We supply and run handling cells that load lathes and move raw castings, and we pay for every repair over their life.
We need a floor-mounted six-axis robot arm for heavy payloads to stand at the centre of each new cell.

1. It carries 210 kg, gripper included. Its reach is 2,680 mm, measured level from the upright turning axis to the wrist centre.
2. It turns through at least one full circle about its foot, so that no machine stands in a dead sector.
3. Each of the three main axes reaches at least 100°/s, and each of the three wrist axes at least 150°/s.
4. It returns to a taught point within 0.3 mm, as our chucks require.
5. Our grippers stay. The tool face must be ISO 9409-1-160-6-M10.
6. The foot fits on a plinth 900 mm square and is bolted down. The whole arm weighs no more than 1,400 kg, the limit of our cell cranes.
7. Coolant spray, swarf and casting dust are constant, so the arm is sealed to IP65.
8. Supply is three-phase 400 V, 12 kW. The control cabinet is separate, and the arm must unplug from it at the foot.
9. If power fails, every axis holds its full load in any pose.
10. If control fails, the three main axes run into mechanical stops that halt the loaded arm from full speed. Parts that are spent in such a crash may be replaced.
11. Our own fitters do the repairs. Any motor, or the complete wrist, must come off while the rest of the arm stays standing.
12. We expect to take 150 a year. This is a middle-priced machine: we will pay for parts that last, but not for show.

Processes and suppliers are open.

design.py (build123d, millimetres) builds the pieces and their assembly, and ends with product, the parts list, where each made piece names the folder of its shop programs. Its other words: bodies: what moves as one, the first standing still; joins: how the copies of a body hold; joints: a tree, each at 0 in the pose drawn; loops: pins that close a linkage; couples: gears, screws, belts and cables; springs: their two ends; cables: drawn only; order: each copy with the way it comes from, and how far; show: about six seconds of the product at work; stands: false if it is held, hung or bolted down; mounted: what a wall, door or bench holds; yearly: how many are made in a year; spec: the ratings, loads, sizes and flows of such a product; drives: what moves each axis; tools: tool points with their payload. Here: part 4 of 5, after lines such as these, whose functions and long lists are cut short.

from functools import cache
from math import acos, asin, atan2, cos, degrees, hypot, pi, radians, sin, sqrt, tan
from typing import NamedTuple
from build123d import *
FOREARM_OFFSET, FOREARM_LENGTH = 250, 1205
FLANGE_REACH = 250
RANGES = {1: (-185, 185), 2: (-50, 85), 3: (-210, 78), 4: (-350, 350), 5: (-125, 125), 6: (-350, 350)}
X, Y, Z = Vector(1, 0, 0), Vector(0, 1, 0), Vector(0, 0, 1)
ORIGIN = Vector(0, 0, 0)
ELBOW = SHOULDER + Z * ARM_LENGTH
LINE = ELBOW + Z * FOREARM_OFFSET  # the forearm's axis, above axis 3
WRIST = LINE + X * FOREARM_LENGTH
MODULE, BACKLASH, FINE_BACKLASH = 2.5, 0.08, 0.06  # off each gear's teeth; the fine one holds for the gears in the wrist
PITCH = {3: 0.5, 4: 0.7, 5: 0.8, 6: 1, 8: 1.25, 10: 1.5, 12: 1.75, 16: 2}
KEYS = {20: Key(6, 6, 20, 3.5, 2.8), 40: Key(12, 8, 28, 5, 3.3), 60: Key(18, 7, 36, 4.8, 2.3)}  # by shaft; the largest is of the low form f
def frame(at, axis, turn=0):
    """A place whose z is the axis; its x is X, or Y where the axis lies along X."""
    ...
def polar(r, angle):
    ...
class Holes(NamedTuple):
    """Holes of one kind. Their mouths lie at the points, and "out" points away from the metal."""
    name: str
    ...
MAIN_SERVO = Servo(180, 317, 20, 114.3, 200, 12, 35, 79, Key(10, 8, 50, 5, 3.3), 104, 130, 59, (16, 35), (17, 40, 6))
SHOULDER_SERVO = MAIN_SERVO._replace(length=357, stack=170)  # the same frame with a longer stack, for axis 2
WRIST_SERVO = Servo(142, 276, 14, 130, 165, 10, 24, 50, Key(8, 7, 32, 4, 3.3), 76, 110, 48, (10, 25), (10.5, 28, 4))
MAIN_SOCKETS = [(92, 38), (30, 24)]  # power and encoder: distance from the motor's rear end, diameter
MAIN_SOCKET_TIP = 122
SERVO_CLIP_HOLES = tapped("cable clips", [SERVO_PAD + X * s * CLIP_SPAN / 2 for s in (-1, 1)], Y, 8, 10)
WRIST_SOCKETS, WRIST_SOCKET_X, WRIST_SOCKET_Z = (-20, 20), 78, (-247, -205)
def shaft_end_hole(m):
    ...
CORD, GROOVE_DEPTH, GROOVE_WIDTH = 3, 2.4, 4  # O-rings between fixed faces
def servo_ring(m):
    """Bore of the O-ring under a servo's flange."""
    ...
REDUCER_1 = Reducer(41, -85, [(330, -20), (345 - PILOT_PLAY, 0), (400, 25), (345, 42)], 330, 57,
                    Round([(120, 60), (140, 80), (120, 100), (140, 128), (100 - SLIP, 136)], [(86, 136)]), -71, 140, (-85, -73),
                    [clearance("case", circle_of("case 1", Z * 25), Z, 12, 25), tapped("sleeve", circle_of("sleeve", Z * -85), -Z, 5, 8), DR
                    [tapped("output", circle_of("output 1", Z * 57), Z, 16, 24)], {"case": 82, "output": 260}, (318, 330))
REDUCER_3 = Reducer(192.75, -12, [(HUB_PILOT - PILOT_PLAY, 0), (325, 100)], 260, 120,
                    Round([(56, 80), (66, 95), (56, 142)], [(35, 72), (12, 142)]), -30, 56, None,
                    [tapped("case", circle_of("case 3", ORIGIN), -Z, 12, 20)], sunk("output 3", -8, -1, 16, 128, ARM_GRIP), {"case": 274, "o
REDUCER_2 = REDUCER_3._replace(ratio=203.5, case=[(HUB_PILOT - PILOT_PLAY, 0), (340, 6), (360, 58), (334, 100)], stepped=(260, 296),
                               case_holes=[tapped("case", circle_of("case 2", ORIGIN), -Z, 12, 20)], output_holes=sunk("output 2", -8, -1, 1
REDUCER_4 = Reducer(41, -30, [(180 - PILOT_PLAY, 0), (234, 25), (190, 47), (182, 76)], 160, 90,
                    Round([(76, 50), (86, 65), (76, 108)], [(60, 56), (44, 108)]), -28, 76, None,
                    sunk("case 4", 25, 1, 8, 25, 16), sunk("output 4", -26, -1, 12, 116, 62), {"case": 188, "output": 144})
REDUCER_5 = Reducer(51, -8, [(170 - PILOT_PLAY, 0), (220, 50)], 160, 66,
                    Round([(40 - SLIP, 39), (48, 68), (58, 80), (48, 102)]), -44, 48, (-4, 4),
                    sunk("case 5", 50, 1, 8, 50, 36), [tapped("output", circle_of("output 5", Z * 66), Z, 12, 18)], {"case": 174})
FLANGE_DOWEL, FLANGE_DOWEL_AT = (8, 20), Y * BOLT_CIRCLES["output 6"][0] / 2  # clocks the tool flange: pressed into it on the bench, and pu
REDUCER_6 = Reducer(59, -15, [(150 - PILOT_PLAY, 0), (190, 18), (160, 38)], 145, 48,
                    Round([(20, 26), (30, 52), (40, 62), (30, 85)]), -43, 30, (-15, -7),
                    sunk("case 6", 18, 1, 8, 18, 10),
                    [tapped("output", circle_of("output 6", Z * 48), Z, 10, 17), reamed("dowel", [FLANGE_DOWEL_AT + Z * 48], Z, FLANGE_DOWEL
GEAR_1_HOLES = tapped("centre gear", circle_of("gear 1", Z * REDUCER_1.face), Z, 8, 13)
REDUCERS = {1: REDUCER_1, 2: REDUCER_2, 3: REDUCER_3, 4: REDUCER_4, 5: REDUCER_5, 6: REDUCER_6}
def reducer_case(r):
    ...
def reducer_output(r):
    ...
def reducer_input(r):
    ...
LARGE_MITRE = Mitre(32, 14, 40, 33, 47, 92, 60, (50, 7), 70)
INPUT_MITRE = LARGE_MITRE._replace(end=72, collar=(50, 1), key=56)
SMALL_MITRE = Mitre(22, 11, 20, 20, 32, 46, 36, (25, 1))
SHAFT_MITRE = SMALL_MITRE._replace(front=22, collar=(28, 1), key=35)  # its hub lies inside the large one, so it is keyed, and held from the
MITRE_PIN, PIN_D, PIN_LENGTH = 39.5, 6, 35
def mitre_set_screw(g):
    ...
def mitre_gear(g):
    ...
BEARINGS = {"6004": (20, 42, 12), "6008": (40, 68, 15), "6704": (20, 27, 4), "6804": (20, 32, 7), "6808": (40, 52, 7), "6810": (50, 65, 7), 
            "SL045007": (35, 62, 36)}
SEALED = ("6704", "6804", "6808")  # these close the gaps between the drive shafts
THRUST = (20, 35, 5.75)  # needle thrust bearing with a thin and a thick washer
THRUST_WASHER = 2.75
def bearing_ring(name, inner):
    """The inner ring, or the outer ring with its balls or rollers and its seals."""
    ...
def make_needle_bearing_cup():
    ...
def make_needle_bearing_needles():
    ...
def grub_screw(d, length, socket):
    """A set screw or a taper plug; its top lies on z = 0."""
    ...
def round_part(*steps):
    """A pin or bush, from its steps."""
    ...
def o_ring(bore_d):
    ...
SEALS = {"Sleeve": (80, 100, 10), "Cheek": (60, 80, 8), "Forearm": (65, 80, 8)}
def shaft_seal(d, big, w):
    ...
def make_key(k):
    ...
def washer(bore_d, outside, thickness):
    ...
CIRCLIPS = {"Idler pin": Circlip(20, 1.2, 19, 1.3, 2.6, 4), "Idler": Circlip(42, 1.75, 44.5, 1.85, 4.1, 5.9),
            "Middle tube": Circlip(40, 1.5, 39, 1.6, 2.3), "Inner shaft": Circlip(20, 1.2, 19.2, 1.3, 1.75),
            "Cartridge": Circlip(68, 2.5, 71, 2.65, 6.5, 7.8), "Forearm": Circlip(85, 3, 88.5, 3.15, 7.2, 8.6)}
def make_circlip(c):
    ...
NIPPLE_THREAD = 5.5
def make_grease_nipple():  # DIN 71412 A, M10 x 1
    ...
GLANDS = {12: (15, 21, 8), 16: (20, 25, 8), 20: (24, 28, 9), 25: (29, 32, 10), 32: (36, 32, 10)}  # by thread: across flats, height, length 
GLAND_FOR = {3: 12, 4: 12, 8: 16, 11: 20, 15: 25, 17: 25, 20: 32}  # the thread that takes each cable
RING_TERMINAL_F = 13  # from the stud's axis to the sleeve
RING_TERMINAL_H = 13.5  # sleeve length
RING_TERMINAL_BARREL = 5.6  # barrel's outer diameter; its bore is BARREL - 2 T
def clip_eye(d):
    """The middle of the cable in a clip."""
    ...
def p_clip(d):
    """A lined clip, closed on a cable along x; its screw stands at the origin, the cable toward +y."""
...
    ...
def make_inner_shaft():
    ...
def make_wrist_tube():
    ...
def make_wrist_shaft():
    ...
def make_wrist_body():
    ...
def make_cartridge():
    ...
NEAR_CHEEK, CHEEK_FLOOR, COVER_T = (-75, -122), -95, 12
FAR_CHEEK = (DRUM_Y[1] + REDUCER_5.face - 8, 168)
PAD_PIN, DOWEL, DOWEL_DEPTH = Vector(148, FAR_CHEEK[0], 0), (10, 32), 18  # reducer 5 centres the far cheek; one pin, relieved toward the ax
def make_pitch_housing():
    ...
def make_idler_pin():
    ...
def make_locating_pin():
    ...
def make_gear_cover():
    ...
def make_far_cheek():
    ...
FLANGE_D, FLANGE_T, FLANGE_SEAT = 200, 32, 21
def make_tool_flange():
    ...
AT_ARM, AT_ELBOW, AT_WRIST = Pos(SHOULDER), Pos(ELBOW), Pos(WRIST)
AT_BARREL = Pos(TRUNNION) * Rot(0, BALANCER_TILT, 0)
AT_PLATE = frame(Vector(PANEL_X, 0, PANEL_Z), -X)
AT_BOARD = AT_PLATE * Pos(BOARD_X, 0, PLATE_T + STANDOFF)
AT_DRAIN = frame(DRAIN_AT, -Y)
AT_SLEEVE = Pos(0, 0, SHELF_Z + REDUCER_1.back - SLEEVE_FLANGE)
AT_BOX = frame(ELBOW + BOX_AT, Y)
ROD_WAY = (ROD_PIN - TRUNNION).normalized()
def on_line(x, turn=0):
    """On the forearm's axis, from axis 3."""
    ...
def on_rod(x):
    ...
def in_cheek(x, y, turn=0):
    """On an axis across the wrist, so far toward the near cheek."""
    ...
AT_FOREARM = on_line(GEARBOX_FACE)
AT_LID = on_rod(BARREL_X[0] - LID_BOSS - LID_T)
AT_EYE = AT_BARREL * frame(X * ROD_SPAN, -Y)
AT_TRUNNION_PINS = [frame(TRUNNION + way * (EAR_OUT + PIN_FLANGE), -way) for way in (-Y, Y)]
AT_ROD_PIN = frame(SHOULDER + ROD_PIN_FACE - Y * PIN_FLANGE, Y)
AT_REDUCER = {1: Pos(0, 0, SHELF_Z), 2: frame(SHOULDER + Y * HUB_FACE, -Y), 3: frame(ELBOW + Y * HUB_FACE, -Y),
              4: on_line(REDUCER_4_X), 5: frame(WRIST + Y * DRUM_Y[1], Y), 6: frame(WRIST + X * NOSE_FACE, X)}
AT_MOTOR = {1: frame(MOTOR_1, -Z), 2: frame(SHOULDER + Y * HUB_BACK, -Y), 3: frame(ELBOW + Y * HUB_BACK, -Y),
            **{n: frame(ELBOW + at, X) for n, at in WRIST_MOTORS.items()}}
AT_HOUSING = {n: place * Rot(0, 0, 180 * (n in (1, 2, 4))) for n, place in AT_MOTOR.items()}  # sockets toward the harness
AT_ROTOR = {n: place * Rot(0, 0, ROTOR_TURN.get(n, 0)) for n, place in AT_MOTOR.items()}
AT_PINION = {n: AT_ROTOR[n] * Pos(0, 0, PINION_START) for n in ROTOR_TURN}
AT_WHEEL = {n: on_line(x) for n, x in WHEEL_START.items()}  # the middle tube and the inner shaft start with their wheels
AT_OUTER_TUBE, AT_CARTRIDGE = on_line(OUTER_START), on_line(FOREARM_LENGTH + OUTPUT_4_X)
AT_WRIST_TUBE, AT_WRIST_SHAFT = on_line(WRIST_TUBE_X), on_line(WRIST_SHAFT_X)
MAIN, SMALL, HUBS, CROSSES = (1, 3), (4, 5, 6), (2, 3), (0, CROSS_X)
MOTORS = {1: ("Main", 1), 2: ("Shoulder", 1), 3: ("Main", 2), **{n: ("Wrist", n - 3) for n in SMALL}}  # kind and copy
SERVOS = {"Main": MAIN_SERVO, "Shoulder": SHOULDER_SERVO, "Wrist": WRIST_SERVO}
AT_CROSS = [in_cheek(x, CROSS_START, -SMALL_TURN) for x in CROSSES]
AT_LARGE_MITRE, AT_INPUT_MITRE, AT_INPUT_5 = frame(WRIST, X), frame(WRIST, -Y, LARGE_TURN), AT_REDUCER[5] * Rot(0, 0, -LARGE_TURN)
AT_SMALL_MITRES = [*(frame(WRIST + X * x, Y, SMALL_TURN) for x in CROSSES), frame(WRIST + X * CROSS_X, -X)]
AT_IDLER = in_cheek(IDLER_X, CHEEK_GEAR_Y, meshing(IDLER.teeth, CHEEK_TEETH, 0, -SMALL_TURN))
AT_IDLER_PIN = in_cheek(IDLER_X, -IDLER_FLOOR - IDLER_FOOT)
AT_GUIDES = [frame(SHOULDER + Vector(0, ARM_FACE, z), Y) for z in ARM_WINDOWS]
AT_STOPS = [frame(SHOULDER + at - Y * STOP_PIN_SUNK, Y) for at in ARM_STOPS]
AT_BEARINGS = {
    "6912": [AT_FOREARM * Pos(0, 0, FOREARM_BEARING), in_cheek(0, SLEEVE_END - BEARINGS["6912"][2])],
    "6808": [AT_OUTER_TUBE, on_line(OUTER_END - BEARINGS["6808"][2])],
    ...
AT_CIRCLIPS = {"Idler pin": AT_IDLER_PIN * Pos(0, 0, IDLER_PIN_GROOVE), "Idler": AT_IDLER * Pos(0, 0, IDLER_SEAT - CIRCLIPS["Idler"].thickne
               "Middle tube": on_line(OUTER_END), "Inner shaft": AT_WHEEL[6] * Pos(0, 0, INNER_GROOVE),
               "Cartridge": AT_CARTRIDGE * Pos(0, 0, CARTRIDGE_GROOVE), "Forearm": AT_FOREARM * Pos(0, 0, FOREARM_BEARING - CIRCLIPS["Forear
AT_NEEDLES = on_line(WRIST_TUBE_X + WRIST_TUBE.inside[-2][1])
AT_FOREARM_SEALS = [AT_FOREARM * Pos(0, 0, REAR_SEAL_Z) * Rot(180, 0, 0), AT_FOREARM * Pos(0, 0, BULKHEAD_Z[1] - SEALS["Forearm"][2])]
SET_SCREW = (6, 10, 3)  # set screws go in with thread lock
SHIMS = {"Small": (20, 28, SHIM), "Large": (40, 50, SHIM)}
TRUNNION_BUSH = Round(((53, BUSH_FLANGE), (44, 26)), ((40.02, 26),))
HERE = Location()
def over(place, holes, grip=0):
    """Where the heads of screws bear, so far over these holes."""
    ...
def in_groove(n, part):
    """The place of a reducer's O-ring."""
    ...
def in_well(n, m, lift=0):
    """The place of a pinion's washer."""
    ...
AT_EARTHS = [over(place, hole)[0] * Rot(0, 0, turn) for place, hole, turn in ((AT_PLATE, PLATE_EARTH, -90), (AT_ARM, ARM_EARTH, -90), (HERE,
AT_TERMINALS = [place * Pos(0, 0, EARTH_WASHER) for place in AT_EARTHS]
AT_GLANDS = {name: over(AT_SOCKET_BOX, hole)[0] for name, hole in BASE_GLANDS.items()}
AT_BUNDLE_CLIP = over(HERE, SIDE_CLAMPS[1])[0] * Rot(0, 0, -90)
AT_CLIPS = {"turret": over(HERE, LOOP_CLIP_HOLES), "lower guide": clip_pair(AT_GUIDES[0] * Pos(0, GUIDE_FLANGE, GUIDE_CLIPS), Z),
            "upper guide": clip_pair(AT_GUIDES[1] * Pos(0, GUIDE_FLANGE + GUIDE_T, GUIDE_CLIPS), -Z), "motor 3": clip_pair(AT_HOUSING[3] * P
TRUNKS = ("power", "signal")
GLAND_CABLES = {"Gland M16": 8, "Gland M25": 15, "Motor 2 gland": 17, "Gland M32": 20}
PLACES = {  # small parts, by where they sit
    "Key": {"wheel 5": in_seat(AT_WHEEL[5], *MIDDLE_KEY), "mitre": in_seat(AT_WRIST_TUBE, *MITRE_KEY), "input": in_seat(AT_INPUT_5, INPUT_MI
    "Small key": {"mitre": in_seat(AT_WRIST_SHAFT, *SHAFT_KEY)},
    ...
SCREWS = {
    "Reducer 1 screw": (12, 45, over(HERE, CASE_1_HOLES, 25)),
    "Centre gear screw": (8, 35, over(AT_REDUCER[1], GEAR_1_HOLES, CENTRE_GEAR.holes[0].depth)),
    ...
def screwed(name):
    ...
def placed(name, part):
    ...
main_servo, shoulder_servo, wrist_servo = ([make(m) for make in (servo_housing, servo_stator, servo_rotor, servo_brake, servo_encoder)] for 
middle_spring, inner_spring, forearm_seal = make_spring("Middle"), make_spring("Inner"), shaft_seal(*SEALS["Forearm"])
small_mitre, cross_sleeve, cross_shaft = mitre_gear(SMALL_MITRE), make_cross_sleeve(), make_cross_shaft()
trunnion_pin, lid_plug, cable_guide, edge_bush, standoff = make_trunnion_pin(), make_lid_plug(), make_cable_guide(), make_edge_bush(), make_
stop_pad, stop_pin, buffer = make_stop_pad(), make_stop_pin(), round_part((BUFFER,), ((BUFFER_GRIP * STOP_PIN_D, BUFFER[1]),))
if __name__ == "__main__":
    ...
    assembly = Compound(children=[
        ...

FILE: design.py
        AT_REDUCER[1] * reducer_case(REDUCER_1),  # Reducer 1 case-1
        AT_REDUCER[1] * reducer_output(REDUCER_1),  # Reducer 1 output-1
        AT_REDUCER[1] * reducer_input(REDUCER_1),  # Reducer 1 input-1
        in_groove(1, "case") * o_ring(REDUCER_1.rings["case"]),  # Reducer 1 case O-ring-1
        in_groove(1, "output") * o_ring(REDUCER_1.rings["output"]),  # Reducer 1 output O-ring-1
        Pos(0, 0, OUTPUT_1_Z) * make_centre_gear(),  # Centre gear-1
        AT_SLEEVE * make_cable_sleeve(),  # Cable sleeve-1
        *[AT_SLEEVE * end * edge_bush for end in (Rot(180, 0, 0), Pos(0, 0, SLEEVE.length))],  # Edge bush
        AT_DRAIN * make_drain_pipe(),  # Drain pipe-1

        HERE * make_turret(),  # Turret-1
        Pos(0, 0, SEAL_BOSS_Z) * Rot(180, 0, 0) * shaft_seal(*SEALS["Sleeve"]),  # Sleeve seal-1
        AT_PINION[1] * make_turret_pinion(),  # Turret pinion-1
        in_well(1, MAIN_SERVO) * washer(*MAIN_SERVO.washer),  # Main pinion washer-1
        *[AT_HOUSING[n] * main_servo[0] for n in MAIN],  # Main servo housing
        *[AT_HOUSING[n] * main_servo[1] for n in MAIN],  # Main servo stator
        *[AT_ROTOR[n] * main_servo[2] for n in MAIN],  # Main servo rotor
        *[AT_HOUSING[n] * main_servo[3] for n in MAIN],  # Main servo brake
        *[AT_HOUSING[n] * main_servo[4] for n in MAIN],  # Main servo encoder
        *[AT_MOTOR[n] * Pos(0, 0, -GROOVE_DEPTH / 2) * o_ring(servo_ring(MAIN_SERVO)) for n in MAIN],  # Main servo O-ring
        AT_HOUSING[2] * shoulder_servo[0],  # Shoulder servo housing-1
        AT_HOUSING[2] * shoulder_servo[1],  # Shoulder servo stator-1
        AT_ROTOR[2] * shoulder_servo[2],  # Shoulder servo rotor-1
        AT_HOUSING[2] * shoulder_servo[3],  # Shoulder servo brake-1
        AT_HOUSING[2] * shoulder_servo[4],  # Shoulder servo encoder-1
        AT_MOTOR[2] * Pos(0, 0, -GROOVE_DEPTH / 2) * o_ring(servo_ring(SHOULDER_SERVO)),  # Shoulder servo O-ring-1
        AT_REDUCER[2] * reducer_case(REDUCER_2),  # Reducer 2 case-1
        AT_REDUCER[2] * reducer_output(REDUCER_2),  # Reducer 2 output-1
        AT_REDUCER[2] * reducer_input(REDUCER_2),  # Reducer 2 input-1
        in_groove(2, "case") * o_ring(REDUCER_2.rings["case"]),  # Reducer 2 case O-ring-1
        in_groove(2, "output") * o_ring(REDUCER_2.rings["output"]),  # Reducer 2 output O-ring-1
        AT_REDUCER[3] * reducer_case(REDUCER_3),  # Reducer 3 case-1
        AT_REDUCER[3] * reducer_output(REDUCER_3),  # Reducer 3 output-1
        AT_REDUCER[3] * reducer_input(REDUCER_3),  # Reducer 3 input-1
        in_groove(3, "case") * o_ring(REDUCER_3.rings["case"]),  # Reducer 3 case O-ring-1
        in_groove(3, "output") * o_ring(REDUCER_3.rings["output"]),  # Reducer 3 output O-ring-1
        AT_BUNDLE_CLIP * p_clip(BUNDLE),  # Bundle clip-1
        *placed("Power clip", p_clip(BASE_CABLES["power"][0])),  # Power clip
        *placed("Signal clip", p_clip(BASE_CABLES["signal"][0])),  # Signal clip

        AT_ARM * make_lower_arm(),  # Lower arm-1
        *[place * stop_pin for place in AT_STOPS],  # Stop pin
        *[place * Pos(0, 0, STOP_PIN.length - BUFFER[1]) * buffer for place in AT_STOPS],  # Buffer
        *[place * cable_guide for place in AT_GUIDES],  # Cable guide

        AT_BARREL * make_barrel(),  # Balancer barrel-1
        on_rod(SEAT_X) * make_front_seat(),  # Front seat-1
        *[on_rod(x) * round_part(*ROD_BUSH) for x in (SEAT_X, SEAT_X + ROD_BUSH.length + 1, GUIDE_X - ROD_BUSH.length / 2)],  # Rod bush
        on_rod(SEAT_X + SEAT_LENGTH - WIPER[2]) * shaft_seal(ROD_JOURNAL, *WIPER[1:]),  # Rod wiper-1
        on_rod(SPRING_ROOM[0]) * make_spring("Outer"),  # Outer spring-1
        *[on_rod(x) * middle_spring for x, _ in spring_ends("Middle")],  # Middle spring
        *[on_rod(x) * inner_spring for x, _ in spring_ends("Inner")],  # Inner spring
        on_rod(GUIDE_X - GUIDE_LENGTH / 2) * make_spring_guide(),  # Spring guide-1
        on_rod(PISTON_X) * make_piston(),  # Piston-1
        on_rod(ROD_X) * make_rod(),  # Rod-1
        on_rod(COLLAR_X) * make_rod_collar(),  # Rod collar-1
        AT_EYE * make_rod_eye(),  # Rod eye-1
        AT_LID * make_balancer_lid(),  # Balancer lid-1
        over(AT_LID, LID_WORK[2])[0] * make_breather(),  # Breather-1
        *[place * lid_plug for place in over(AT_LID, LID_WORK[3])],  # Lid plug
        *[frame(TRUNNION + way * (BOSS_FACE + BUSH_FLANGE), -way) * round_part(*TRUNNION_BUSH) for way in (-Y, Y)],  # Trunnion bush
        *[place * trunnion_pin for place in AT_TRUNNION_PINS],  # Trunnion pin
        AT_ROD_PIN * make_rod_pin(),  # Rod pin-1
        *placed("Grease nipple", make_grease_nipple()),  # Grease nipple

        AT_ELBOW * make_elbow_housing(),  # Elbow housing-1
        AT_BOX * make_junction_box(),  # Junction box-1
        *[AT_HOUSING[n] * wrist_servo[0] for n in SMALL],  # Wrist servo housing
        *[AT_HOUSING[n] * wrist_servo[1] for n in SMALL],  # Wrist servo stator
        *[AT_ROTOR[n] * wrist_servo[2] for n in SMALL],  # Wrist servo rotor
        *[AT_HOUSING[n] * wrist_servo[3] for n in SMALL],  # Wrist servo brake
        *[AT_HOUSING[n] * wrist_servo[4] for n in SMALL],  # Wrist servo encoder
        *[AT_MOTOR[n] * Pos(0, 0, -GROOVE_DEPTH / 2) * o_ring(servo_ring(WRIST_SERVO)) for n in SMALL],  # Wrist servo O-ring
        AT_PINION[4] * make_pinion(4),  # Pinion 4-1
        AT_PINION[5] * make_pinion(5),  # Pinion 5-1
        AT_PINION[6] * make_pinion(6),  # Pinion 6-1
        *[in_well(n, WRIST_SERVO) * washer(*WRIST_SERVO.washer) for n in SMALL],  # Wrist pinion washer
        AT_WHEEL[4] * make_wheel(4),  # Wheel 4-1
        AT_WHEEL[5] * make_wheel(5),  # Wheel 5-1
        AT_WHEEL[6] * make_wheel(6),  # Wheel 6-1
        AT_FOREARM * make_forearm(),  # Forearm-1
        AT_FOREARM * Pos(0, 0, -GROOVE_DEPTH / 2) * o_ring(FOREARM_RING),  # Forearm O-ring-1
        *[place * forearm_seal for place in AT_FOREARM_SEALS],  # Forearm seal
        AT_OUTER_TUBE * make_outer_tube(),  # Outer tube-1
        AT_WHEEL[5] * make_middle_tube(),  # Middle tube-1
        AT_WHEEL[6] * make_inner_shaft(),  # Inner shaft-1
        AT_NEEDLES * make_needle_bearing_cup(),  # Needle bearing cup-1
        AT_NEEDLES * make_needle_bearing_needles(),  # Needle bearing needles-1
        AT_REDUCER[4] * reducer_case(REDUCER_4),  # Reducer 4 case-1
        AT_REDUCER[4] * reducer_output(REDUCER_4),  # Reducer 4 output-1
        AT_REDUCER[4] * reducer_input(REDUCER_4),  # Reducer 4 input-1
        in_groove(4, "case") * o_ring(REDUCER_4.rings["case"]),  # Reducer 4 case O-ring-1
        in_groove(4, "output") * o_ring(REDUCER_4.rings["output"]),  # Reducer 4 output O-ring-1

        AT_WRIST * make_wrist_body(),  # Wrist body-1
        AT_CARTRIDGE * make_cartridge(),  # Bearing cartridge-1
        AT_WRIST_TUBE * make_wrist_tube(),  # Wrist tube-1
        AT_WRIST_SHAFT * make_wrist_shaft(),  # Wrist shaft-1

        on_line(WRIST_TUBE_X + WRIST_TUBE_LENGTH) * washer(THRUST[0] + 0.1, THRUST[1], THRUST[2] - THRUST_WASHER),  # Thrust bearing needles-1
        on_line(FOREARM_LENGTH - SMALL_MITRE.seat - THRUST_WASHER) * washer(*THRUST[:2], THRUST_WASHER),  # Thrust bearing washer-1
        AT_LARGE_MITRE * mitre_gear(LARGE_MITRE),  # Large mitre gear-1
        AT_INPUT_MITRE * mitre_gear(INPUT_MITRE),  # Input mitre gear-1
        AT_LARGE_MITRE * mitre_gear(SHAFT_MITRE),  # Shaft mitre gear-1
        over(AT_WRIST_SHAFT, END_HOLE)[0] * washer(*END_WASHER),  # Mitre washer-1
        *[place * small_mitre for place in AT_SMALL_MITRES],  # Small mitre gear
        AT_REDUCER[5] * reducer_case(REDUCER_5),  # Reducer 5 case-1
        AT_REDUCER[5] * reducer_output(REDUCER_5),  # Reducer 5 output-1
        AT_INPUT_5 * reducer_input(REDUCER_5),  # Reducer 5 input-1
        in_groove(5, "case") * o_ring(REDUCER_5.rings["case"]),  # Reducer 5 case O-ring-1
        *[in_cheek(x, SMALL_MITRE.seat) * cross_sleeve for x in CROSSES],  # Cross sleeve
        *[place * cross_shaft for place in AT_CROSS],  # Cross shaft
        AT_WRIST * make_pitch_housing(),  # Pitch housing-1
        in_cheek(0, -NEAR_CHEEK[0]) * shaft_seal(*SEALS["Cheek"]),  # Cheek seal-1
        AT_IDLER_PIN * make_idler_pin(),  # Idler pin-1
        AT_IDLER * make_idler(),  # Idler-1
        in_cheek(0, -NEAR_CHEEK[1]) * make_gear_cover(),  # Gear cover-1
        frame(WRIST + Y * FAR_CHEEK[0], Y) * make_far_cheek(),  # Far cheek-1
        frame(WRIST + PAD_PIN - Y * DOWEL[1] / 2, Y) * make_locating_pin(),  # Locating pin-1
        AT_REDUCER[6] * reducer_case(REDUCER_6),  # Reducer 6 case-1
        AT_REDUCER[6] * reducer_output(REDUCER_6),  # Reducer 6 output-1
        AT_REDUCER[6] * reducer_input(REDUCER_6),  # Reducer 6 input-1
        in_groove(6, "case") * o_ring(REDUCER_6.rings["case"]),  # Reducer 6 case O-ring-1
        AT_REDUCER[6] * Pos(FLANGE_DOWEL_AT + Z * (REDUCER_6.face - FLANGE_DOWEL[1] / 2)) * round_part((FLANGE_DOWEL,)),  # Flange dowel-1
        on_line(FOREARM_LENGTH + FLANGE_REACH - FLANGE_T) * make_tool_flange(),  # Tool flange-1

        *[place * bearing_ring("6912", True) for place in AT_BEARINGS["6912"]],  # Bearing 6912 inner ring
        *[place * bearing_ring("6912", False) for place in AT_BEARINGS["6912"]],  # Bearing 6912 outer ring
        *[place * bearing_ring("6808", True) for place in AT_BEARINGS["6808"]],  # Bearing 6808 inner ring
        *[place * bearing_ring("6808", False) for place in AT_BEARINGS["6808"]],  # Bearing 6808 outer ring
        *[place * bearing_ring("6804", True) for place in AT_BEARINGS["6804"]],  # Bearing 6804 inner ring
        *[place * bearing_ring("6804", False) for place in AT_BEARINGS["6804"]],  # Bearing 6804 outer ring
        *[place * bearing_ring("6008", True) for place in AT_BEARINGS["6008"]],  # Bearing 6008 inner ring
        *[place * bearing_ring("6008", False) for place in AT_BEARINGS["6008"]],  # Bearing 6008 outer ring
        *[place * bearing_ring("6004", True) for place in AT_BEARINGS["6004"]],  # Bearing 6004 inner ring
        *[place * bearing_ring("6004", False) for place in AT_BEARINGS["6004"]],  # Bearing 6004 outer ring
        *[place * bearing_ring("6704", True) for place in AT_BEARINGS["6704"]],  # Bearing 6704 inner ring
        *[place * bearing_ring("6704", False) for place in AT_BEARINGS["6704"]],  # Bearing 6704 outer ring
        *[place * bearing_ring("6810", True) for place in AT_BEARINGS["6810"]],  # Bearing 6810 inner ring
        *[place * bearing_ring("6810", False) for place in AT_BEARINGS["6810"]],  # Bearing 6810 outer ring
        *[place * bearing_ring("SL045007", True) for place in AT_BEARINGS["SL045007"]],  # Bearing SL045007 inner ring
        *[place * bearing_ring("SL045007", False) for place in AT_BEARINGS["SL045007"]],  # Bearing SL045007 outer ring
        AT_CIRCLIPS["Middle tube"] * make_circlip(CIRCLIPS["Middle tube"]),  # Middle tube circlip-1
        AT_CIRCLIPS["Inner shaft"] * make_circlip(CIRCLIPS["Inner shaft"]),  # Inner shaft circlip-1
        AT_CIRCLIPS["Forearm"] * make_circlip(CIRCLIPS["Forearm"]),  # Forearm circlip-1
        AT_CIRCLIPS["Cartridge"] * make_circlip(CIRCLIPS["Cartridge"]),  # Cartridge circlip-1
        AT_CIRCLIPS["Idler"] * make_circlip(CIRCLIPS["Idler"]),  # Idler circlip-1
        AT_CIRCLIPS["Idler pin"] * make_circlip(CIRCLIPS["Idler pin"]),  # Idler pin circlip-1
        *placed("Large shim", washer(*SHIMS["Large"])),  # Large shim
        *placed("Small shim", washer(*SHIMS["Small"])),  # Small shim
        *placed("Key", make_key(KEYS[40])),  # Key
        *placed("Small key", make_key(KEYS[20])),  # Small key
        *placed("Low key", make_key(KEYS[60])),  # Low key
        *placed("Cross pin", round_part(((PIN_D, PIN_LENGTH),), ((3.6, PIN_LENGTH),))),  # Cross pin
        *placed("Set screw", grub_screw(*SET_SCREW)),  # Set screw
        *placed("Grease plug", grub_screw(*PLUG)),  # Grease plug
        *screwed("Reducer 1 screw"),  # Reducer 1 screw
        *screwed("Centre gear screw"),  # Centre gear screw
        *screwed("Sleeve screw"),  # Sleeve screw
        *screwed("Turret screw"),  # Turret screw
        *screwed("Motor 1 screw"),  # Motor 1 screw
        *screwed("Motor 2 screw"),  # Motor 2 screw
        *screwed("Motor 3 screw"),  # Motor 3 screw
        *screwed("Reducer 2 screw"),  # Reducer 2 screw
        *screwed("Reducer 3 screw"),  # Reducer 3 screw
        *screwed("Arm screw"),  # Arm screw
        *screwed("Wrist motor screw"),  # Wrist motor screw
        *screwed("Forearm screw"),  # Forearm screw
        *screwed("Reducer 4 screw"),  # Reducer 4 screw
        *screwed("Wrist screw"),  # Wrist screw
        *screwed("Reducer 5 screw"),  # Reducer 5 screw
        *screwed("Cheek screw"),  # Cheek screw
        *screwed("Pad screw"),  # Pad screw
        *screwed("Reducer 6 screw"),  # Reducer 6 screw
        *screwed("Flange screw"),  # Flange screw
        *screwed("Cover screw"),  # Cover screw
        *screwed("Near trunnion screw, thread lock"),  # Near trunnion screw, thread lock
        *screwed("Far trunnion screw, thread lock"),  # Far trunnion screw, thread lock
        *screwed("Rod pin screw, thread lock"),  # Rod pin screw, thread lock
        *screwed("Lid screw, thread lock"),  # Lid screw, thread lock
        *screwed("Connector plate screw"),  # Connector plate screw
        *screwed("Guide screw"),  # Guide screw
        *screwed("Stop pad screw"),  # Stop pad screw
        *screwed("Main pinion screw, thread lock"),  # Main pinion screw, thread lock
        *screwed("Wrist pinion screw, thread lock"),  # Wrist pinion screw, thread lock
        *screwed("Mitre screw, thread lock"),  # Mitre screw, thread lock
        *screwed("Socket box screw"),  # Socket box screw
        *screwed("Socket screw"),  # Socket screw
        *screwed("Board screw"),  # Board screw
        *screwed("Battery cover screw"),  # Battery cover screw
        *screwed("Earth screw"),  # Earth screw
        *screwed("Junction box screw"),  # Junction box screw
        *screwed("Clip screw"),  # Clip screw
    ])


# ---------------------------------------------------------------- product
YELLOW, GREY, MOTOR_GREY = "#f0a51e paint", "#555250 paint", "#48464a paint"
IRON, GEAR_STEEL, SHAFT_STEEL = "ductile iron", "case-hardening steel 16MnCr5", "alloy steel 42CrMo4"


def xyz(v):
    return [round(c, 4) for c in v]


def one(*names):
    return [f"{name}-1" for name in names]


def copies(name, *numbers):
    """These copies of a piece, or all of a screw."""
    return [f"{name}-{k}" for k in numbers or range(1, len(SCREWS[name][2]) + 1)]


def some(name, *seats):
    """The copies of a small part that sit there."""
    all_seats = [seat for seat, places in PLACES[name].items() for _ in places]
    return [f"{name}-{k}" for k, seat in enumerate(all_seats, 1) if seat in seats]


def screws(*names):
    return [copy for name in names for copy in copies(name)]


def made(name, material, finish, **more):
    return {name: {"folder": name.lower().replace(" ", "_"), "material": material, "finish": finish, **more}}


def bought(name, what, material="steel", finish="steel", **more):
    return {name: {"bought": what, "material": material, "finish": finish, **more}}


def thread(d, pitch, a, b, male=True):
    return {"male": male, "d": d, "pitch": pitch, "from": xyz(a), "to": xyz(b)}


def taps(*work):
    return [thread(h.d, h.pitch, p, p - h.out * h.thread, False) for h in work if isinstance(h, Holes) and h.thread for p in h.at]


def stud(d, length, pitch=0):
    return [thread(d, pitch or PITCH[d], ORIGIN, Z * -length)]


def servo_pieces(kind, what, grams):
    m = SERVOS[kind]
    materials = {"housing": "aluminium", "stator": "steel", "rotor": "steel", "brake": "steel", "encoder": "plastic"}
    finishes = {"housing": MOTOR_GREY, "stator": "copper", "encoder": "black plastic"}
    threads = {"rotor": {"threads": taps(shaft_end_hole(m))}, "housing": {"threads": taps(SERVO_CLIP_HOLES)} if m is MAIN_SERVO else {}}
    return {**{f"{kind} servo {part}": {"bought": f"AC servo motor, {m.side} frame, 400 V, {what}, 17-bit absolute encoder, thermal protector",
                                        "material": material, "finish": finishes.get(part, "steel"), "grams": g, **threads.get(part, {})}
               for (part, material), g in zip(materials.items(), grams)},
            f"{kind} servo O-ring": {"bought": f"ORING {servo_ring(m)}x{CORD}"}}


def reducer_pieces(name, r, what, grams, finish):
    what = f"{what}, ratio {r.ratio}, with main bearings and lip seal"
    return {**bought(f"{name} case", what, finish=finish, grams=grams[0], threads=taps(*r.case_holes)),
            **bought(f"{name} output", what, finish=finish, grams=grams[1], threads=taps(*r.output_holes)),
            **bought(f"{name} input", what, grams=grams[2], threads=taps(GEAR_1_HOLES) if r is REDUCER_1 else []),
            **{f"{name} {part} O-ring": {"bought": f"ORING {d}x{CORD}"} for part, d in r.rings.items()}}


def servo(n, *parts):
    """Those parts of the motor of an axis; all that stand still if none is named."""
    kind, k = MOTORS[n]
    return [f"{kind} servo {part}-{k}" for part in parts or ("housing", "stator", "brake", "encoder", "O-ring")]


def reducer(n, *parts):
    return [f"Reducer {n} {part}-1" for part in parts or ("case", "output", "input")]


def inner(size, *numbers):
    return copies(f"Bearing {size} inner ring", *numbers)


def outer(size, *numbers):
    return copies(f"Bearing {size} outer ring", *numbers)


def bearing(size, k=1):
    return inner(size, k) + outer(size, k)


def bearing_name(size):
    kind = f"full-complement roller bearing {size}-PP, sealed," if BEARINGS[size] is EYE_BEARING else f"ball bearing {size}" + "-2RS" * (size in SEALED)
    return "BEARING 6004" if size == "6004" else "{} {}x{}x{}".format(kind, *BEARINGS[size])


NEEDLE_BEARING = one("Needle bearing cup", "Needle bearing needles")


def pressed(host, *guests):
    return [[copy, host, "press"] for guest in guests for copy in guest]


def hinge(name, on, moves, at, axis, **more):
    return {"name": name, "type": "hinge", "on": on, "moves": moves, "at": xyz(at), "axis": xyz(axis), **more}


def axis_joint(n, on, moves, at, axis):
    return hinge(f"axis {n}", on, moves, at, axis, range=list(RANGES[n]))


def running(body, on, at, axis):
    """A shaft that turns all round; the joint has the name of its body."""
    return hinge(body, on, body, at, axis)


def geared(follows, drive, ratio, *between):
    return {"follows": follows, "drive": drive, "ratio": ratio, "between": list(between)}


def reduced(follows, n, ratio):
    return {**geared(follows, f"axis {n}", ratio, *reducer(n, "input", "output")), "unit": True}


def put(what, way=None, travel=0):
    what = what if isinstance(what, list) else [what]
    return {"put": what, "from": xyz(way), "travel": travel} if way else {"put": what}


def drive_in(name, *numbers):
    """Screws, each along its axis."""
    _, length, places = SCREWS[name]
    return put(copies(name, *numbers), Plane(places[numbers[0] - 1 if numbers else 0]).z_dir, length + 90)


def drive_in_sideways(name):
    """Screws round the forearm: they are brought in from above or below, then driven along it."""
    _, length, places = SCREWS[name]
    return [{"put": [copy for copy, p in zip(copies(name), places) if (p.position - LINE).dot(way) > 0], "path": [xyz(X * (length + 14)), xyz(way * 300)]} for way in (Z, -Z)]


def slip_in(name, seat, travel=45):
    """Small parts, each along its own z."""
    return [put(copy, Plane(place).z_dir, travel) for copy, place in zip(some(name, seat), PLACES[name][seat])]


def lay_in(name, seat, way=-X):
    """A key that lies inside a bore: along the shaft, then down into its seat."""
    return {"put": some(name, seat), "path": [xyz(Plane(PLACES[name][seat][0]).z_dir * 5.5), xyz(way * 130)]}


def from_above(copy):
    """On to the cable sleeve: in under the turret's beam from the far side, then down."""
    return {"put": [copy], "path": [xyz(Z * 100), xyz(Y * 300)]}


def group(name, steps, way, travel):
    """Built aside, then put in as one."""
    return [{"group": name, "steps": steps}, put(f"@{name}", way, travel)]


def pinion_parts(n):
    """A pinion, and the washer and screw that hold it."""
    kind, k = MOTORS[n]
    return ["Turret pinion-1" if n == 1 else f"Pinion {n}-1", f"{kind} pinion washer-{k}", f"{kind} pinion screw, thread lock-{k}"]


def motor_steps(n):
    shaft = Plane(AT_MOTOR[n]).z_dir
    steps = [put(servo(n, "housing", "stator", "rotor", "brake", "encoder")), put(servo(n, "O-ring"), shaft, 90)]
    if n in AT_PINION:
        steps += [put(copy, shaft, 90) for copy in pinion_parts(n)]
    fixing = drive_in(f"Motor {n} screw") if n not in SMALL else drive_in("Wrist motor screw", *range(4 * n - 15, 4 * n - 11))
    return [*group(f"motor {n}", steps, -shaft, 400), {**fixing, "travel": 380}]


def ringed(n):
    """A reducer, and the O-rings in its faces."""
    ahead = Plane(AT_REDUCER[n]).z_dir
    return [put(reducer(n)), *(put(reducer(n, f"{part} O-ring"), ahead if part == "output" else -ahead, 55) for part in REDUCERS[n].rings)]


def earth_steps(k):
    out = Plane(AT_EARTHS[k - 1]).z_dir
    return [put(copies("Serrated washer", k), out, 90), put(copies("Earth terminal", k) + copies("Earth terminal sleeve", k), out, 90), drive_in("Earth screw", k)]


def clips(where):
    """Both trunks' clips there, and their screws."""
    k = 2 * list(AT_CLIPS).index(where)
    return some("Power clip", where) + some("Signal clip", where) + copies("Clip screw", k + 2, k + 3)


def clip_steps(where):
    out = Plane(AT_CLIPS[where][0]).z_dir
    return [put(clips(where)[:2], out, 40), put(clips(where)[2:], out, 100)]


def guide_steps(k, where):
    return group(where, [put(copies("Cable guide", k)), *clip_steps(where)], Y, 150)


def earth(k):
    return [f"{name}-{k}" for name in ("Serrated washer", "Earth terminal", "Earth terminal sleeve", "Earth screw")]


def hub_steps(n):
    first = 1 + len(ARM_HOLES[0].at) * (n - 2)
    return [*group(f"reducer {n}", ringed(n), Y, 60), {**drive_in("Arm screw", *range(first, first + len(ARM_HOLES[n - 2].at))), "travel": 190}]


def cross_steps(k):
    sleeve = [put(copies("Cross sleeve", k)), put(bearing("6004", 2 * k - 1), Y, 20), put(bearing("6004", 2 * k), -Y, 20)]
    return [put(copies("Cross shaft", k)), put(some("Small shim", f"gear {k}"), Y, 85), *group(f"cross sleeve {k}", sleeve, Y, 85),
            *slip_in("Small shim", f"cross {k}"), put(copies("Small mitre gear", k), Y, 35), *slip_in("Cross pin", f"cross {k}")]


SHAFT_STEPS = [
    put("Bearing cartridge-1"), put(bearing("6008"), X, 30), put("Cartridge circlip-1", X, 15),
    *group("wrist tube", [put("Wrist tube-1"), put(NEEDLE_BEARING, X, 25)], -X, 220), put(bearing("6810"), -X, 20),
    *slip_in("Large shim", "mitre", 55), *slip_in("Key", "mitre"), put("Large mitre gear-1", X, 60), *slip_in("Set screw", "mitre"),
    *group("wrist shaft", [put("Wrist shaft-1"), put(bearing("6804", 2), X, 150)], -X, 250), put(one("Thrust bearing needles", "Thrust bearing washer"), X, 40),
    put(some("Small shim", "mitre"), X, 35), lay_in("Small key", "mitre", X), put("Shaft mitre gear-1", X, 35), put("Mitre washer-1", X, 20), drive_in("Mitre screw, thread lock")]
PITCH_STEPS = [
    put("Pitch housing-1"), put("Cheek seal-1", -Y, 60), put(bearing("6912", 2), -Y, 50), put("Idler pin-1", -Y, 55), put("Locating pin-1", Y, 30),
    *group("cross shaft 2", cross_steps(2), -Y, 115),
    *group("reducer 6", [*ringed(6), put("Small mitre gear-3", -X, 35), *slip_in("Cross pin", "input")], X, 60), drive_in("Reducer 6 screw"),
    *group("tool flange", [put("Tool flange-1"), put("Flange dowel-1", -X, 25)], X, 20), drive_in("Flange screw"), *slip_in("Grease plug", "nose"), *slip_in("Grease plug", "cheek")]
WRIST_STEPS = [
    put("Wrist body-1"), *group("shafts", SHAFT_STEPS, -X, 300), *group("cross shaft 1", cross_steps(1), -Y, 100),
    *group("reducer 5", [*ringed(5), *slip_in("Large shim", "input", 50), *slip_in("Key", "input", 110), put("Input mitre gear-1", -Y, 50), *slip_in("Set screw", "input", 100)], Y, 60),
    drive_in("Reducer 5 screw"), *slip_in("Grease plug", "drum", 200), *group("pitch housing", PITCH_STEPS, -Y, 280),
    *group("idler", [put("Idler-1"), put(bearing("6004", 5), Y, 25), put("Idler circlip-1", Y, 15)], -Y, 35), put("Idler pin circlip-1", -Y, 15),
    put("Gear cover-1", -Y, 20), drive_in("Cover screw"), put("Far cheek-1", Y, 30), drive_in("Cheek screw"), drive_in("Pad screw"),
    *group("reducer 4", ringed(4), -X, 60), {**drive_in("Wrist screw"), "travel": 150}]
FOREARM_STEPS = [
    put("Forearm-1"), *slip_in("Grease plug", "bell"), put("Outer tube-1", -X, 720), put("Forearm seal-1", -X, 130), put("Forearm seal-2", X, 90),
    put(bearing("6912"), -X, 150), put("Forearm circlip-1", -X, 130), lay_in("Low key", "reducer", X), lay_in("Low key", "wheel 4"), put("Wheel 4-1", -X, 130), *slip_in("Set screw", "wheel 4", 110),
    *group("middle tube", [put("Middle tube-1"), put(bearing("6704"), -X, 110)], X, 720), put(bearing("6808", 2), X, 130), put("Middle tube circlip-1", X, 120),
    put(bearing("6808"), -X, 90), lay_in("Key", "wheel 5"), put("Wheel 5-1", -X, 75), *slip_in("Set screw", "wheel 5", 110),
    put("Inner shaft-1", X, 860), put(bearing("6704", 2), X, 55), put("Inner shaft circlip-1", X, 50),
    put(bearing("6804"), -X, 50), put(some("Small shim", "wheel 6"), -X, 45), put("Wheel 6-1", -X, 45), *slip_in("Cross pin", "wheel 6", 160)]
BALANCER_STEPS = [  # the springs go in at their free length; a press holds the piston down until collar and eye are on the rod
    put("Balancer barrel-1"), put("Trunnion bush-1", -Y, 35), put("Trunnion bush-2", Y, 35),
    *group("front seat", [put("Front seat-1"), put("Rod bush-1", -ROD_WAY, 50), put("Rod bush-2", ROD_WAY, 55), put("Rod wiper-1", ROD_WAY, 15)], -ROD_WAY, 650),
    *(put(f"{name} spring-{row}", -ROD_WAY, 620) for name, (*_, row) in SPRINGS.items()),
    *group("spring guide", [put("Spring guide-1"), put("Rod bush-3", ROD_WAY, 50)], -ROD_WAY, 360), put(one("Middle spring", "Inner spring"), -ROD_WAY, 330),
    *group("piston", [put("Rod-1"), put("Piston-1", -ROD_WAY, 50), *slip_in("Set screw", "piston", 110)], -ROD_WAY, 730), put("Rod collar-1", ROD_WAY, 100),
    *group("rod eye", [put("Rod eye-1"), put(bearing("SL045007"), -Y, 45)], ROD_WAY, 50), *slip_in("Set screw", "eye", 160),
    put("Balancer lid-1", -ROD_WAY, 20), drive_in("Lid screw, thread lock"), put("Breather-1", -ROD_WAY, 40)]
PLATE_STEPS = [
    put("Connector plate-1"), put(one("Power socket", "Signal socket"), -X, 35), drive_in("Socket screw"), put("Battery gland-1", X, 30), *earth_steps(1),
    *group("socket box", [put("Socket box-1"), put("Socket box gasket-1", -X, 10), *(step for gland in GLAND_CABLES for step in slip_in(gland, "box"))], X, 40),
    drive_in("Socket box screw"), put(copies("Standoff", 1, 2, 3, 4), -X, 40)]
ORDER = [
    put("Base-1"),
    *group("reducer 1", [*ringed(1), put("Centre gear-1", Z, 20), drive_in("Centre gear screw"),
                         *group("cable sleeve", [put("Cable sleeve-1"), put("Edge bush-1", -Z, 30)], -Z, 230), drive_in("Sleeve screw")], Z, 170),
    drive_in("Reducer 1 screw"), put("Drain pipe-1", -Y, 100), *slip_in("Grease plug", "drain"),
    *group("drag stop", [put("Stop slide-1"), put("Stop blade-1", Z, 30), put("Stop pad-1", -Y, 20), drive_in("Stop pad screw", 1, 2), put("Stop pad-2", Y, 20), drive_in("Stop pad screw", 3, 4)], Z, 170),
    put(copies("Shoulder screw", 1, 2), Z, 190),
    put("Turret-1", Z, 150), drive_in("Turret screw"), *(from_above(copy) for copy in ("Sleeve seal-1", "Edge bush-2")), *slip_in("Grease plug", "deck", 100),
    put("Bundle clip-1", Y, 60), drive_in("Clip screw", 1), *clip_steps("turret"), *earth_steps(3), *motor_steps(1),
    *group("lower arm", [put("Lower arm-1"), *hub_steps(2), *hub_steps(3), put(copies("Stop pin", 1, 2), Y, 200), put(copies("Buffer", 1, 2), Y, 160),
                         *guide_steps(1, "lower guide"), *guide_steps(2, "upper guide"), {**drive_in("Guide screw"), "travel": 300}, *earth_steps(2)], -Y, 400),
    drive_in("Reducer 2 screw"), *motor_steps(2), *slip_in("Grease plug", "shoulder", 340),
    put("Elbow housing-1", Y, 200), drive_in("Reducer 3 screw"), *motor_steps(3), *clip_steps("motor 3"), *slip_in("Grease plug", "elbow", 340), *slip_in("Grease plug", "gearbox", 20),
    put("Junction box-1", Y, 150), {**drive_in("Junction box screw"), "travel": 140}, *earth_steps(4),
    put("Forearm O-ring-1", X, 20), *group("forearm", FOREARM_STEPS, X, 150), *drive_in_sideways("Forearm screw"),
    *group("wrist", WRIST_STEPS, X, 220), *drive_in_sideways("Reducer 4 screw"),
    *motor_steps(6), *motor_steps(5), *motor_steps(4),
    *group("balancer", BALANCER_STEPS, -ROD_WAY, 650),
    put("Trunnion pin-1", -Y, 90), put("Trunnion pin-2", Y, 90), drive_in("Near trunnion screw, thread lock"), drive_in("Far trunnion screw, thread lock"),
    put("Rod pin-1", -Y, 200), drive_in("Rod pin screw, thread lock"), put(copies("Lid plug", 1, 2), -ROD_WAY, 40),  # screws in the plugs' holes jack the rod out to its pin
    *slip_in("Grease nipple", "trunnions", 30), *slip_in("Grease nipple", "eye", 30),
    *group("connector plate", PLATE_STEPS, -X, 200), put(copies("Serrated washer", 5, 6, 7, 8), -X, 110), drive_in("Connector plate screw"),
    put("Battery board-1", -X, 120), drive_in("Board screw"),
    *group("battery cover", [put("Battery cover-1"), put("Battery gasket-1", X, 10)], -X, 120), drive_in("Battery cover screw")]


def cable(d, *stretches, finish="black rubber"):
    """Stretches are a body and its points, each with the cable's direction there."""
    return {"d": d, "finish": finish, "through": [[body, xyz(p), xyz(Vector(way).normalized())] for body, *points in stretches for p, way in points]}


def via(x, y, z, *way):
    """A point on a cable's way, and its direction there."""
    return Vector(x, y, z), Vector(way)


def tip(place, z, way=1):
    """The point so far along a place's z, and that direction or its reverse."""
    return (place * Pos(0, 0, z)).position, Plane(place).z_dir * way


def in_clip(place, d, way):
    eye = (place * Pos(clip_eye(d))).position
    return (eye - way * 10, way), (eye + way * 10, way)


# How the six cables lie against each other in the bundle clip, and a point of each under reducer 1
BUNDLED = {"power": ((8, -8), via(-17, -18, 72, 1, 0.2, 0.8)), "signal": ((-9.6, -9), via(-54, -11, 75, 1, 0, 0.4)),
           "power 1": ((-7.5, 6), via(-75, -27, 20, 1, 0.6, 0.1)), "encoder 1": ((-17.8, 0), via(-70, -23, 85, 1, 0.4, 0.3)),
           "power 2": ((8, 10.6), via(-35, 12, 24, 1, 0.2, 0.4)), "encoder 2": ((-3, 17), via(-65, 0, 87, 1, 0.4, -0.1))}


def from_base(name, *onward):
    """From its socket, through the box's gland, and up the sleeve to the bundle clip."""
    d, (packed, dip), gland = BASE_CABLES[name][0], BUNDLED[name], AT_GLANDS[name]
    held = (AT_BUNDLE_CLIP * Pos(clip_eye(BUNDLE))).position + packed
    return cable(d, ("base", tip(gland, SOCKET_BACK - PLATE_T - SOCKET_BOX.height), tip(gland, GLANDS[GLAND_FOR[d]][1]), dip, (AT_SLEEVE.position + Vector(packed) * 1.35, Z)),
                 ("turret", (held - Z * 10, Z), (held + Z * 10, Z)), *onward)


def to_main_socket(n, k):
    """The last point of a power (0) or encoder (1) lead."""
    return tip(AT_HOUSING[n] * frame(Z * (MAIN_SOCKETS[k][0] - SERVOS[MOTORS[n][0]].length), X), MAIN_SOCKET_TIP, -1)


def to_wrist_socket(n, k, front=True):
    y = WRIST_SOCKETS[k] * (1 if n == 4 else -1)
    return (AT_HOUSING[n] * Pos(WRIST_SOCKET_X, y, WRIST_SOCKET_Z[front])).position, -X if front else X


def at_box(name, way=1):
    at, out, _ = BOX_ENTRIES[name]
    return tip(AT_BOX * frame(Vector(at), out), entry_length(name), way)


def guide_bend(k):
    """The middle of a trunk's half turn between the two cable guides."""
    (low, _), (high, _) = (in_clip(AT_CLIPS[where][k], BASE_CABLES[TRUNKS[k]][0], -Y)[1] for where in ("lower guide", "upper guide"))
    return (low + high) / 2 - Y * (high - low).length / 2


def trunk(k, rise, shoulder_bow, elbow_bow, to_plug):
    """To its plug on the junction box. At axes 2 and 3 it stands out in a free bow, beyond all that turns there."""
    turret, low, high, motor = (in_clip(AT_CLIPS[where][k], BASE_CABLES[TRUNKS[k]][0], way) for where, way in zip(AT_CLIPS, (X, -Y, Y, -Y)))
    return from_base(TRUNKS[k], ("turret", *rise, *turret, *shoulder_bow[:2]), ("lower arm", shoulder_bow[2], *low, (guide_bend(k), Z), *high, elbow_bow[0]),
                     ("upper arm", elbow_bow[1], *motor, *to_plug, at_box(TRUNKS[k], -1)))


def round_the_back(kind, k, d, *first):
    """From the box behind the wrist motors to motor 4 on the near side."""
    end, bend = to_wrist_socket(4, k, False), 3.3 * d
    corner = Vector(ELBOW.X + MOTOR_FACE - WRIST_SERVO.length, end[0].Y + bend, end[0].Z)
    turn = [(corner + Vector(*polar(bend, a)), polar(1, a + 90)) for a in (180, 225, 270)]
    return cable(d, ("upper arm", at_box(f"{kind} 4"), *first, (Vector(corner.X - bend, 100, corner.Z), -Y), *turn, end))


def earth_lead(k, body, *points):
    tail = AT_TERMINALS[k] * frame(Z * RING_TERMINAL_BARREL / 2, X)
    return cable(4, (body, tip(tail, RING_TERMINAL_F + RING_TERMINAL_H), *points), finish="#9ab520 plastic")


def on_socket(x, y):
    """A contact on the back of a base socket."""
    return tip(AT_PLATE * Pos(x, y, 0), PLATE_T - SOCKET_BACK)


def backup_lead():
    """From the board's header, back through the board and the gland, and in a slack loop to the signal socket."""
    plug, turn = ((AT_BOARD * Pos(*at, BOARD_T + 8)).position for at in (BOARD_PLUG, BOARD_WAY))
    return cable(BACKUP_LEAD, ("base", (plug, -X), ((plug + turn) / 2 - X * (turn - plug).length / 2, turn - plug), (turn, X), tip(over(AT_PLATE, LEAD_HOLE)[0], GLANDS[LEAD_HOLE.d][1]),
                               via(-240, 50, 110, 0, -1, 0), via(-240, -5, 115, 0, -1, 0), on_socket(-34, -16)))

# Supply: the control cabinet (not built) gives each axis 3 x 400 V from its own drive, 24 V 1.2 A to each brake, and 5 V 0.2 A to each encoder.
# Its stop circuit takes the torque off all six drives and drops the brakes. All of it enters by the two base sockets, which differ in size.
# The power socket has nine 40 A poles for motors 1 to 3, twelve 16 A poles for motors 4 to 6, and twelve 10 A poles for the brakes.
# Motor 1 (26 A, 65 peak) and motor 2 (34 A, 85 peak): a lead of 4 x 4 and of 4 x 6 + 2 x 1 mm2 (phases, earth, brake) and an encoder lead each, straight from the sockets.
# Motors 3 (26 A) and 4 to 6 (11 A, 31 peak): the power and signal trunks to their plugs on the junction box, then a power and an encoder lead each.
# Winding thermistors run in the encoder leads. The battery board keeps the turn counts on 3.6 V through the signal socket. No wire crosses the wrist.
# The six cables from the base are torsion cable for 360 degrees a metre: axis 1 twists them by 185 over the 0.65 m between glands and bundle clip.
# The trunks are laid in from outside with their plugs on; only the sleeve is threaded, and the plugs pass it.
# Earth: 4 mm2 from the power socket to the connector plate, whose serrated washers bond the base; from the power trunk to the turret and the lower arm;
# and from the junction box to the elbow housing.
CABLES = [
    trunk(0, [via(75, -23, 675, 1, 0, 0.8), via(205, -24, 750, 0.9, 0, 1)], [via(450, 80, 812, 0, 1, 0), via(430, 375, 735, 0.2, 1, 0.4), via(320, 360, 1055, 0, -1, 0.2)],
          [via(320, 450, 1370, 0, 0.1, 1), via(320, 345, 1817, 0, -1, 0)], [via(348, 190, 1821, 1, -0.9, -0.1), via(460, 166, 1820, 1, 0.2, 0.4)]),
    trunk(1, [via(40, -9, 676, 1, 0.3, 0.6), via(200, 28, 742, 0.8, 0, 1)], [via(415, 87, 810, 0.2, 1, 0), via(390, 325, 765, 0.1, 1, 0.5), via(390, 290, 995, 0, -1, 0.1)],
          [via(390, 480, 1380, 0, 0.2, 1), via(390, 370, 1805, 0, -1, 0.3)], [via(406, 221, 1817, 1, -1, 0), via(485, 203, 1838, 1, 0.3, 0.8)]),
    from_base("power 1", ("turret", via(-65, 10, 660, -1, -0.2, 0.5), via(-190, 55, 670, -0.4, 1, -0.3), via(-170, 130, 632, 1, 0.8, -0.4), to_main_socket(1, 0))),
    from_base("encoder 1", ("turret", via(-78, 10, 680, -1, 0.6, 0.4), via(-140, 95, 690, 0, 1, 0), to_main_socket(1, 1))),
    from_base("power 2", ("turret", via(50, 8, 640, 1, 0.4, 0.4), via(148, 100, 622, 0.1, 1, -0.1), via(152, 150, 616, 0.1, 1, -0.1), to_main_socket(2, 0))),
    from_base("encoder 2", ("turret", via(50, 22, 650, 1, 0.3, 0.3), via(138, 115, 645, 0.1, 1, -0.1), via(158, 255, 632, 0.4, 1, -0.3), to_main_socket(2, 1))),
    *(cable(d, ("upper arm", at_box(f"{kind} 3"), (Vector(at_box(f"{kind} 3")[0].X, to_main_socket(3, k)[0].Y, 1795), -Z), to_main_socket(3, k))) for k, (kind, d) in enumerate((("power", 15), ("encoder", 8)))),
    round_the_back("power", 0, 11, via(230, 195, 2050, -1, -0.4, 0)), round_the_back("encoder", 1, 8, via(300, 180, 2065, -1, 0, 0)),
    *(cable(d, ("upper arm", at_box(f"{kind} {n}"), to_wrist_socket(n, k))) for n in (5, 6) for k, (kind, d) in enumerate((("power", 11), ("encoder", 8)))),
    backup_lead(),
    earth_lead(0, "base", via(-260, 52, 66, 1, -0.1, -0.5), via(-240, 22, 58, 0, -1, 0), on_socket(0, 41)),
    earth_lead(1, "lower arm", via(280, -140, 1070, 0, 1, 0), (guide_bend(0) - Y * BASE_CABLES["power"][0] / 2, Y)),
    earth_lead(2, "turret", via(0, -31, 600, 1, 0, 0)),
    earth_lead(3, "upper arm", via(597, 145, 1925, 1, 0.2, 0.6), via(648, 163, 1950, 0, 0.2, 1), at_box("earth", -1))]

SPRING_BODIES = {1: ["rod", "barrel"], 2: ["rod", "spring guide", "barrel"]}
SPRING_SEATS = [(f"{name} spring-{k + 1}", *([body, xyz(TRUNNION + ROD_WAY * x)] for body, x in zip(SPRING_BODIES[row][k:], ends)))
                for name, (*_, row) in SPRINGS.items() for k, ends in enumerate(spring_ends(name))]


def seated_on(body):
    """The springs whose front end lies on it."""
    return [copy for copy, _, front in SPRING_SEATS if front[0] == body]


product = {
    "name": "Six-axis industrial robot arm",
    "yearly": 150,
    "pieces": {
        **made("Base", IRON, GREY), **made("Turret", IRON, YELLOW), **made("Lower arm", IRON, YELLOW), **made("Elbow housing", IRON, YELLOW),
        **made("Forearm", IRON, YELLOW), **made("Wrist body", IRON, YELLOW), **made("Pitch housing", IRON, YELLOW), **made("Far cheek", IRON, YELLOW),
        **made("Balancer barrel", IRON, YELLOW), **made("Gear cover", "aluminium 6061-T6", YELLOW), **made("Tool flange", SHAFT_STEEL, "blackened steel"),
        **made("Stop slide", "structural steel S355", GREY), **made("Stop blade", "structural steel S355", GREY), **made("Cable sleeve", "steel C45", "chrome"),
        **made("Connector plate", "mild steel S235", GREY), **made("Cable guide", "mild steel S235", YELLOW), **made("Battery board", "FR4", "green"),
        **made("Battery cover", "aluminium 6061-T6", GREY), **made("Battery gasket", "rubber EPDM", "black rubber"),
        **made("Socket box", "aluminium 6061-T6", "aluminium"), **made("Socket box gasket", "rubber EPDM", "black rubber"),
        **{k: v for name in ("Centre gear", "Turret pinion", "Cross shaft", "Idler", *(f"{kind} {n}" for kind in ("Pinion", "Wheel") for n in SMALL))
           for k, v in made(name, GEAR_STEEL, "steel").items()},
        **made("Outer tube", "steel C45", "steel"), **made("Middle tube", "steel C45", "steel"), **made("Inner shaft", SHAFT_STEEL, "steel"),
        **made("Wrist tube", SHAFT_STEEL, "steel"), **made("Wrist shaft", GEAR_STEEL, "steel"), **made("Bearing cartridge", "steel C45", "steel"), **made("Cross sleeve", SHAFT_STEEL, "steel"),
        **made("Idler pin", SHAFT_STEEL, "steel"), **made("Stop pin", SHAFT_STEEL, "blackened steel"),
        **made("Front seat", "steel C45", YELLOW), **made("Balancer lid", "steel C45", YELLOW), **made("Spring guide", "steel C45", "steel"), **made("Rod collar", "steel C45", "zinc steel"),
        **made("Piston", "steel C45", "steel", threads=taps(PISTON_HOLE, PISTON_LOCK)), **made("Rod eye", "steel C45", YELLOW, threads=taps(*EYE_HOLES, EYE_LOCK)),
        **made("Rod", "hardened shaft steel", "chrome", threads=[thread(ROD_THREAD, 2, Z * a, Z * b) for a, b in ROD_THREADS]),
        **made("Trunnion pin", SHAFT_STEEL, YELLOW), **made("Rod pin", SHAFT_STEEL, YELLOW),
        **{k: v for name in SPRINGS for k, v in made(f"{name} spring", "spring steel", "blackened steel").items()},

        **servo_pieces("Main", "7 kW at 3000 rpm, 40 N m at rest (100 peak), 26 A, 4000 rpm at most, 24 V brake 72 N m", (8000, 13000, 7500, 4200, 300)),
        **servo_pieces("Shoulder", "9 kW at 3000 rpm, 52 N m at rest (130 peak), 34 A, 4000 rpm at most, 24 V brake 72 N m", (9000, 17000, 9800, 4200, 300)),
        **servo_pieces("Wrist", "3.8 kW at 3000 rpm, 16 N m at rest (45 peak), 11 A, 4000 rpm at most, 24 V brake 20 N m", (3600, 6200, 3000, 2000, 200)),
        **{k: v for kind in ("Main", "Wrist") for k, v in bought(
            f"{kind} pinion washer", "heavy washer DIN 6340, {} x {} x {}".format(*SERVOS[kind].washer), finish="blackened steel").items()},
        **reducer_pieces("Reducer 1", REDUCER_1, "hollow cycloidal reducer, 4000 N m", (26000, 47000, 7000), "steel"),
        **reducer_pieces("Reducer 2", REDUCER_2, "cycloidal reducer, 6300 N m", (27000, 41000, 2000), YELLOW),
        **reducer_pieces("Reducer 3", REDUCER_3, "cycloidal reducer, 4900 N m", (20000, 35000, 2000), YELLOW),
        **reducer_pieces("Reducer 4", REDUCER_4, "hollow cycloidal reducer, 1300 N m", (6500, 9000, 2000), YELLOW),
        **reducer_pieces("Reducer 5", REDUCER_5, "cycloidal reducer, 1300 N m", (5500, 7500, 1300), YELLOW),
        **reducer_pieces("Reducer 6", REDUCER_6, "cycloidal reducer, 720 N m", (2600, 5000, 450), YELLOW),
        **{k: v for name, g in (("Large", LARGE_MITRE), ("Input", INPUT_MITRE)) for k, v in bought(
            f"{name} mitre gear", f"mitre gear, module {MODULE}, {g.teeth} teeth, case-hardened, bore {g.bore} with {KEYS[g.bore].w} keyway, mounting distance {g.end}",
            threads=taps(mitre_set_screw(g))).items()},
        **bought("Small mitre gear", f"mitre gear, module {MODULE}, {SMALL_MITRE.teeth} teeth, case-hardened, bore {SMALL_MITRE.bore}"),
        **bought("Shaft mitre gear", f"mitre gear, module {MODULE}, {SHAFT_MITRE.teeth} teeth, case-hardened, bore {SHAFT_MITRE.bore} with {KEYS[SHAFT_MITRE.bore].w} keyway"),
        **bought("Mitre washer", "large washer ISO 7093, {} x {} x {}, 300 HV".format(*END_WASHER)),
        **{k: v for size in BEARINGS for half in ("inner", "outer") for k, v in bought(f"Bearing {size} {half} ring", bearing_name(size)).items()},
        **{k: v for part in ("needles", "washer") for k, v in bought(
            f"Thrust bearing {part}", "needle thrust bearing AXK2035 with washers AS2035 and LS2035, {} x {} x {}".format(*THRUST)).items()},
        **{k: v for name, kind, rubber in (("Sleeve", "AS", "NBR"), ("Cheek", "A", "NBR"), ("Forearm", "A", "FKM")) for k, v in bought(
            f"{name} seal", "rotary shaft seal {} x {} x {}, type {}, {}".format(*SEALS[name], kind, rubber), f"rubber {rubber}", "black rubber").items()},
        "Forearm O-ring": {"bought": f"ORING {FOREARM_RING}x{CORD}"},
        **{f"Needle bearing {part}": {"bought": "drawn cup needle bearing HK2016, 20 x 26 x 16", "material": material, "finish": "steel", "grams": g}
           for part, material, g in (("cup", "case-hardened sheet steel", 10.45), ("needles", "bearing steel 100Cr6 needles in a steel cage", 8.55))},
        **bought("Buffer", "buffer sleeve {} x {} x {}, polyurethane 90 Shore A".format(STOP_PIN_D, *BUFFER), "TPU", "black rubber"),
        **bought("Stop pad", "buffer pad {} x {} x {}, polyurethane 90 Shore A, with two steel bushes".format(*STOP_PAD), "TPU", "black rubber"),
        **bought("Rod wiper", "rod wiper {} x {} x {}, steel case, NBR".format(*WIPER), "rubber NBR", "black rubber"),
        **bought("Rod bush", "plain bush 50 x 55 x 40, bronze with PTFE", "bronze", "bronze"),
        **bought("Trunnion bush", "flanged bush 40 x 44 x 26, wrapped bronze CuSn8 with grease pockets", "bronze", "bronze"),
        **bought("Grease nipple", "grease nipple DIN 71412 A M10x1", finish="zinc steel", threads=stud(10, NIPPLE_THREAD, 1)),
        **bought("Breather", "breather vent M16x1.5", "brass", YELLOW, threads=stud(16, 12, 1.5)),
        **bought("Lid plug", "screw plug DIN 910 M16x1.5", finish=YELLOW, threads=stud(16, 12, 1.5)),
        **bought("Power socket", "heavy-duty bulkhead socket, size 24B, keyed, IP65, 500 V: 9 poles 40 A, 12 poles 16 A, 12 poles 10 A, earth", "aluminium", "grey paint", grams=480),
        **bought("Signal socket", "heavy-duty bulkhead socket, size 16B, keyed, IP65: 72 poles 10 A, earth", "aluminium", "grey paint", grams=350),
        **bought("Junction box", "terminal box {} x {} x {}, IP65, with a power plug, a signal plug and nine cable glands".format(*BOX_SIZE), "aluminium", MOTOR_GREY, grams=2000),
        **{name: {"bought": f"cable gland M{m}x1.5", "material": "PA6", "finish": "black plastic", "threads": stud(m, GLANDS[m][2], 1.5)}
           for name, m in (("Battery gland", LEAD_HOLE.d), *((gland, GLAND_FOR[d]) for gland, d in GLAND_CABLES.items()))},
        **bought("Edge bush", f"cable protection bush for a {SLEEVE.inside[0][0]} mm bore", "PA6", "black plastic"),
        **bought("Drain pipe", f"lubrication extension M10x1 x {DRAIN_LENGTH}", finish="zinc steel",
                 threads=[*stud(10, 6, 1), thread(10, 1, Z * DRAIN_LENGTH, Z * (DRAIN_LENGTH - 11), False)]),
        **{name: {"bought": "crimp ring terminal M6, yellow, 4-6 mm2", "material": material, "finish": finish, "grams": g}
           for name, material, finish, g in (("Earth terminal", "copper, tinned", "tin", 1.87), ("Earth terminal sleeve", "pvc", "yellow plastic", 0.19))},
        **bought("Serrated washer", "serrated lock washer DIN 6798 A 6.4", "spring steel", "zinc steel"),
        **bought("Bundle clip", f"P-clip {BUNDLE}, rubber-lined", finish="zinc steel"),
        **{f"{name.title()} clip": {"bought": f"P-clip {BASE_CABLES[name][0]}, rubber-lined", "material": "steel", "finish": "zinc steel"} for name in TRUNKS},
        **bought("Standoff", "male-female hexagon standoff M3 x 6 + 6", "brass", "brass", threads=[*stud(3, 6), thread(3, 0.5, Z * STANDOFF, Z * (STANDOFF - STANDOFF_THREAD), False)]),
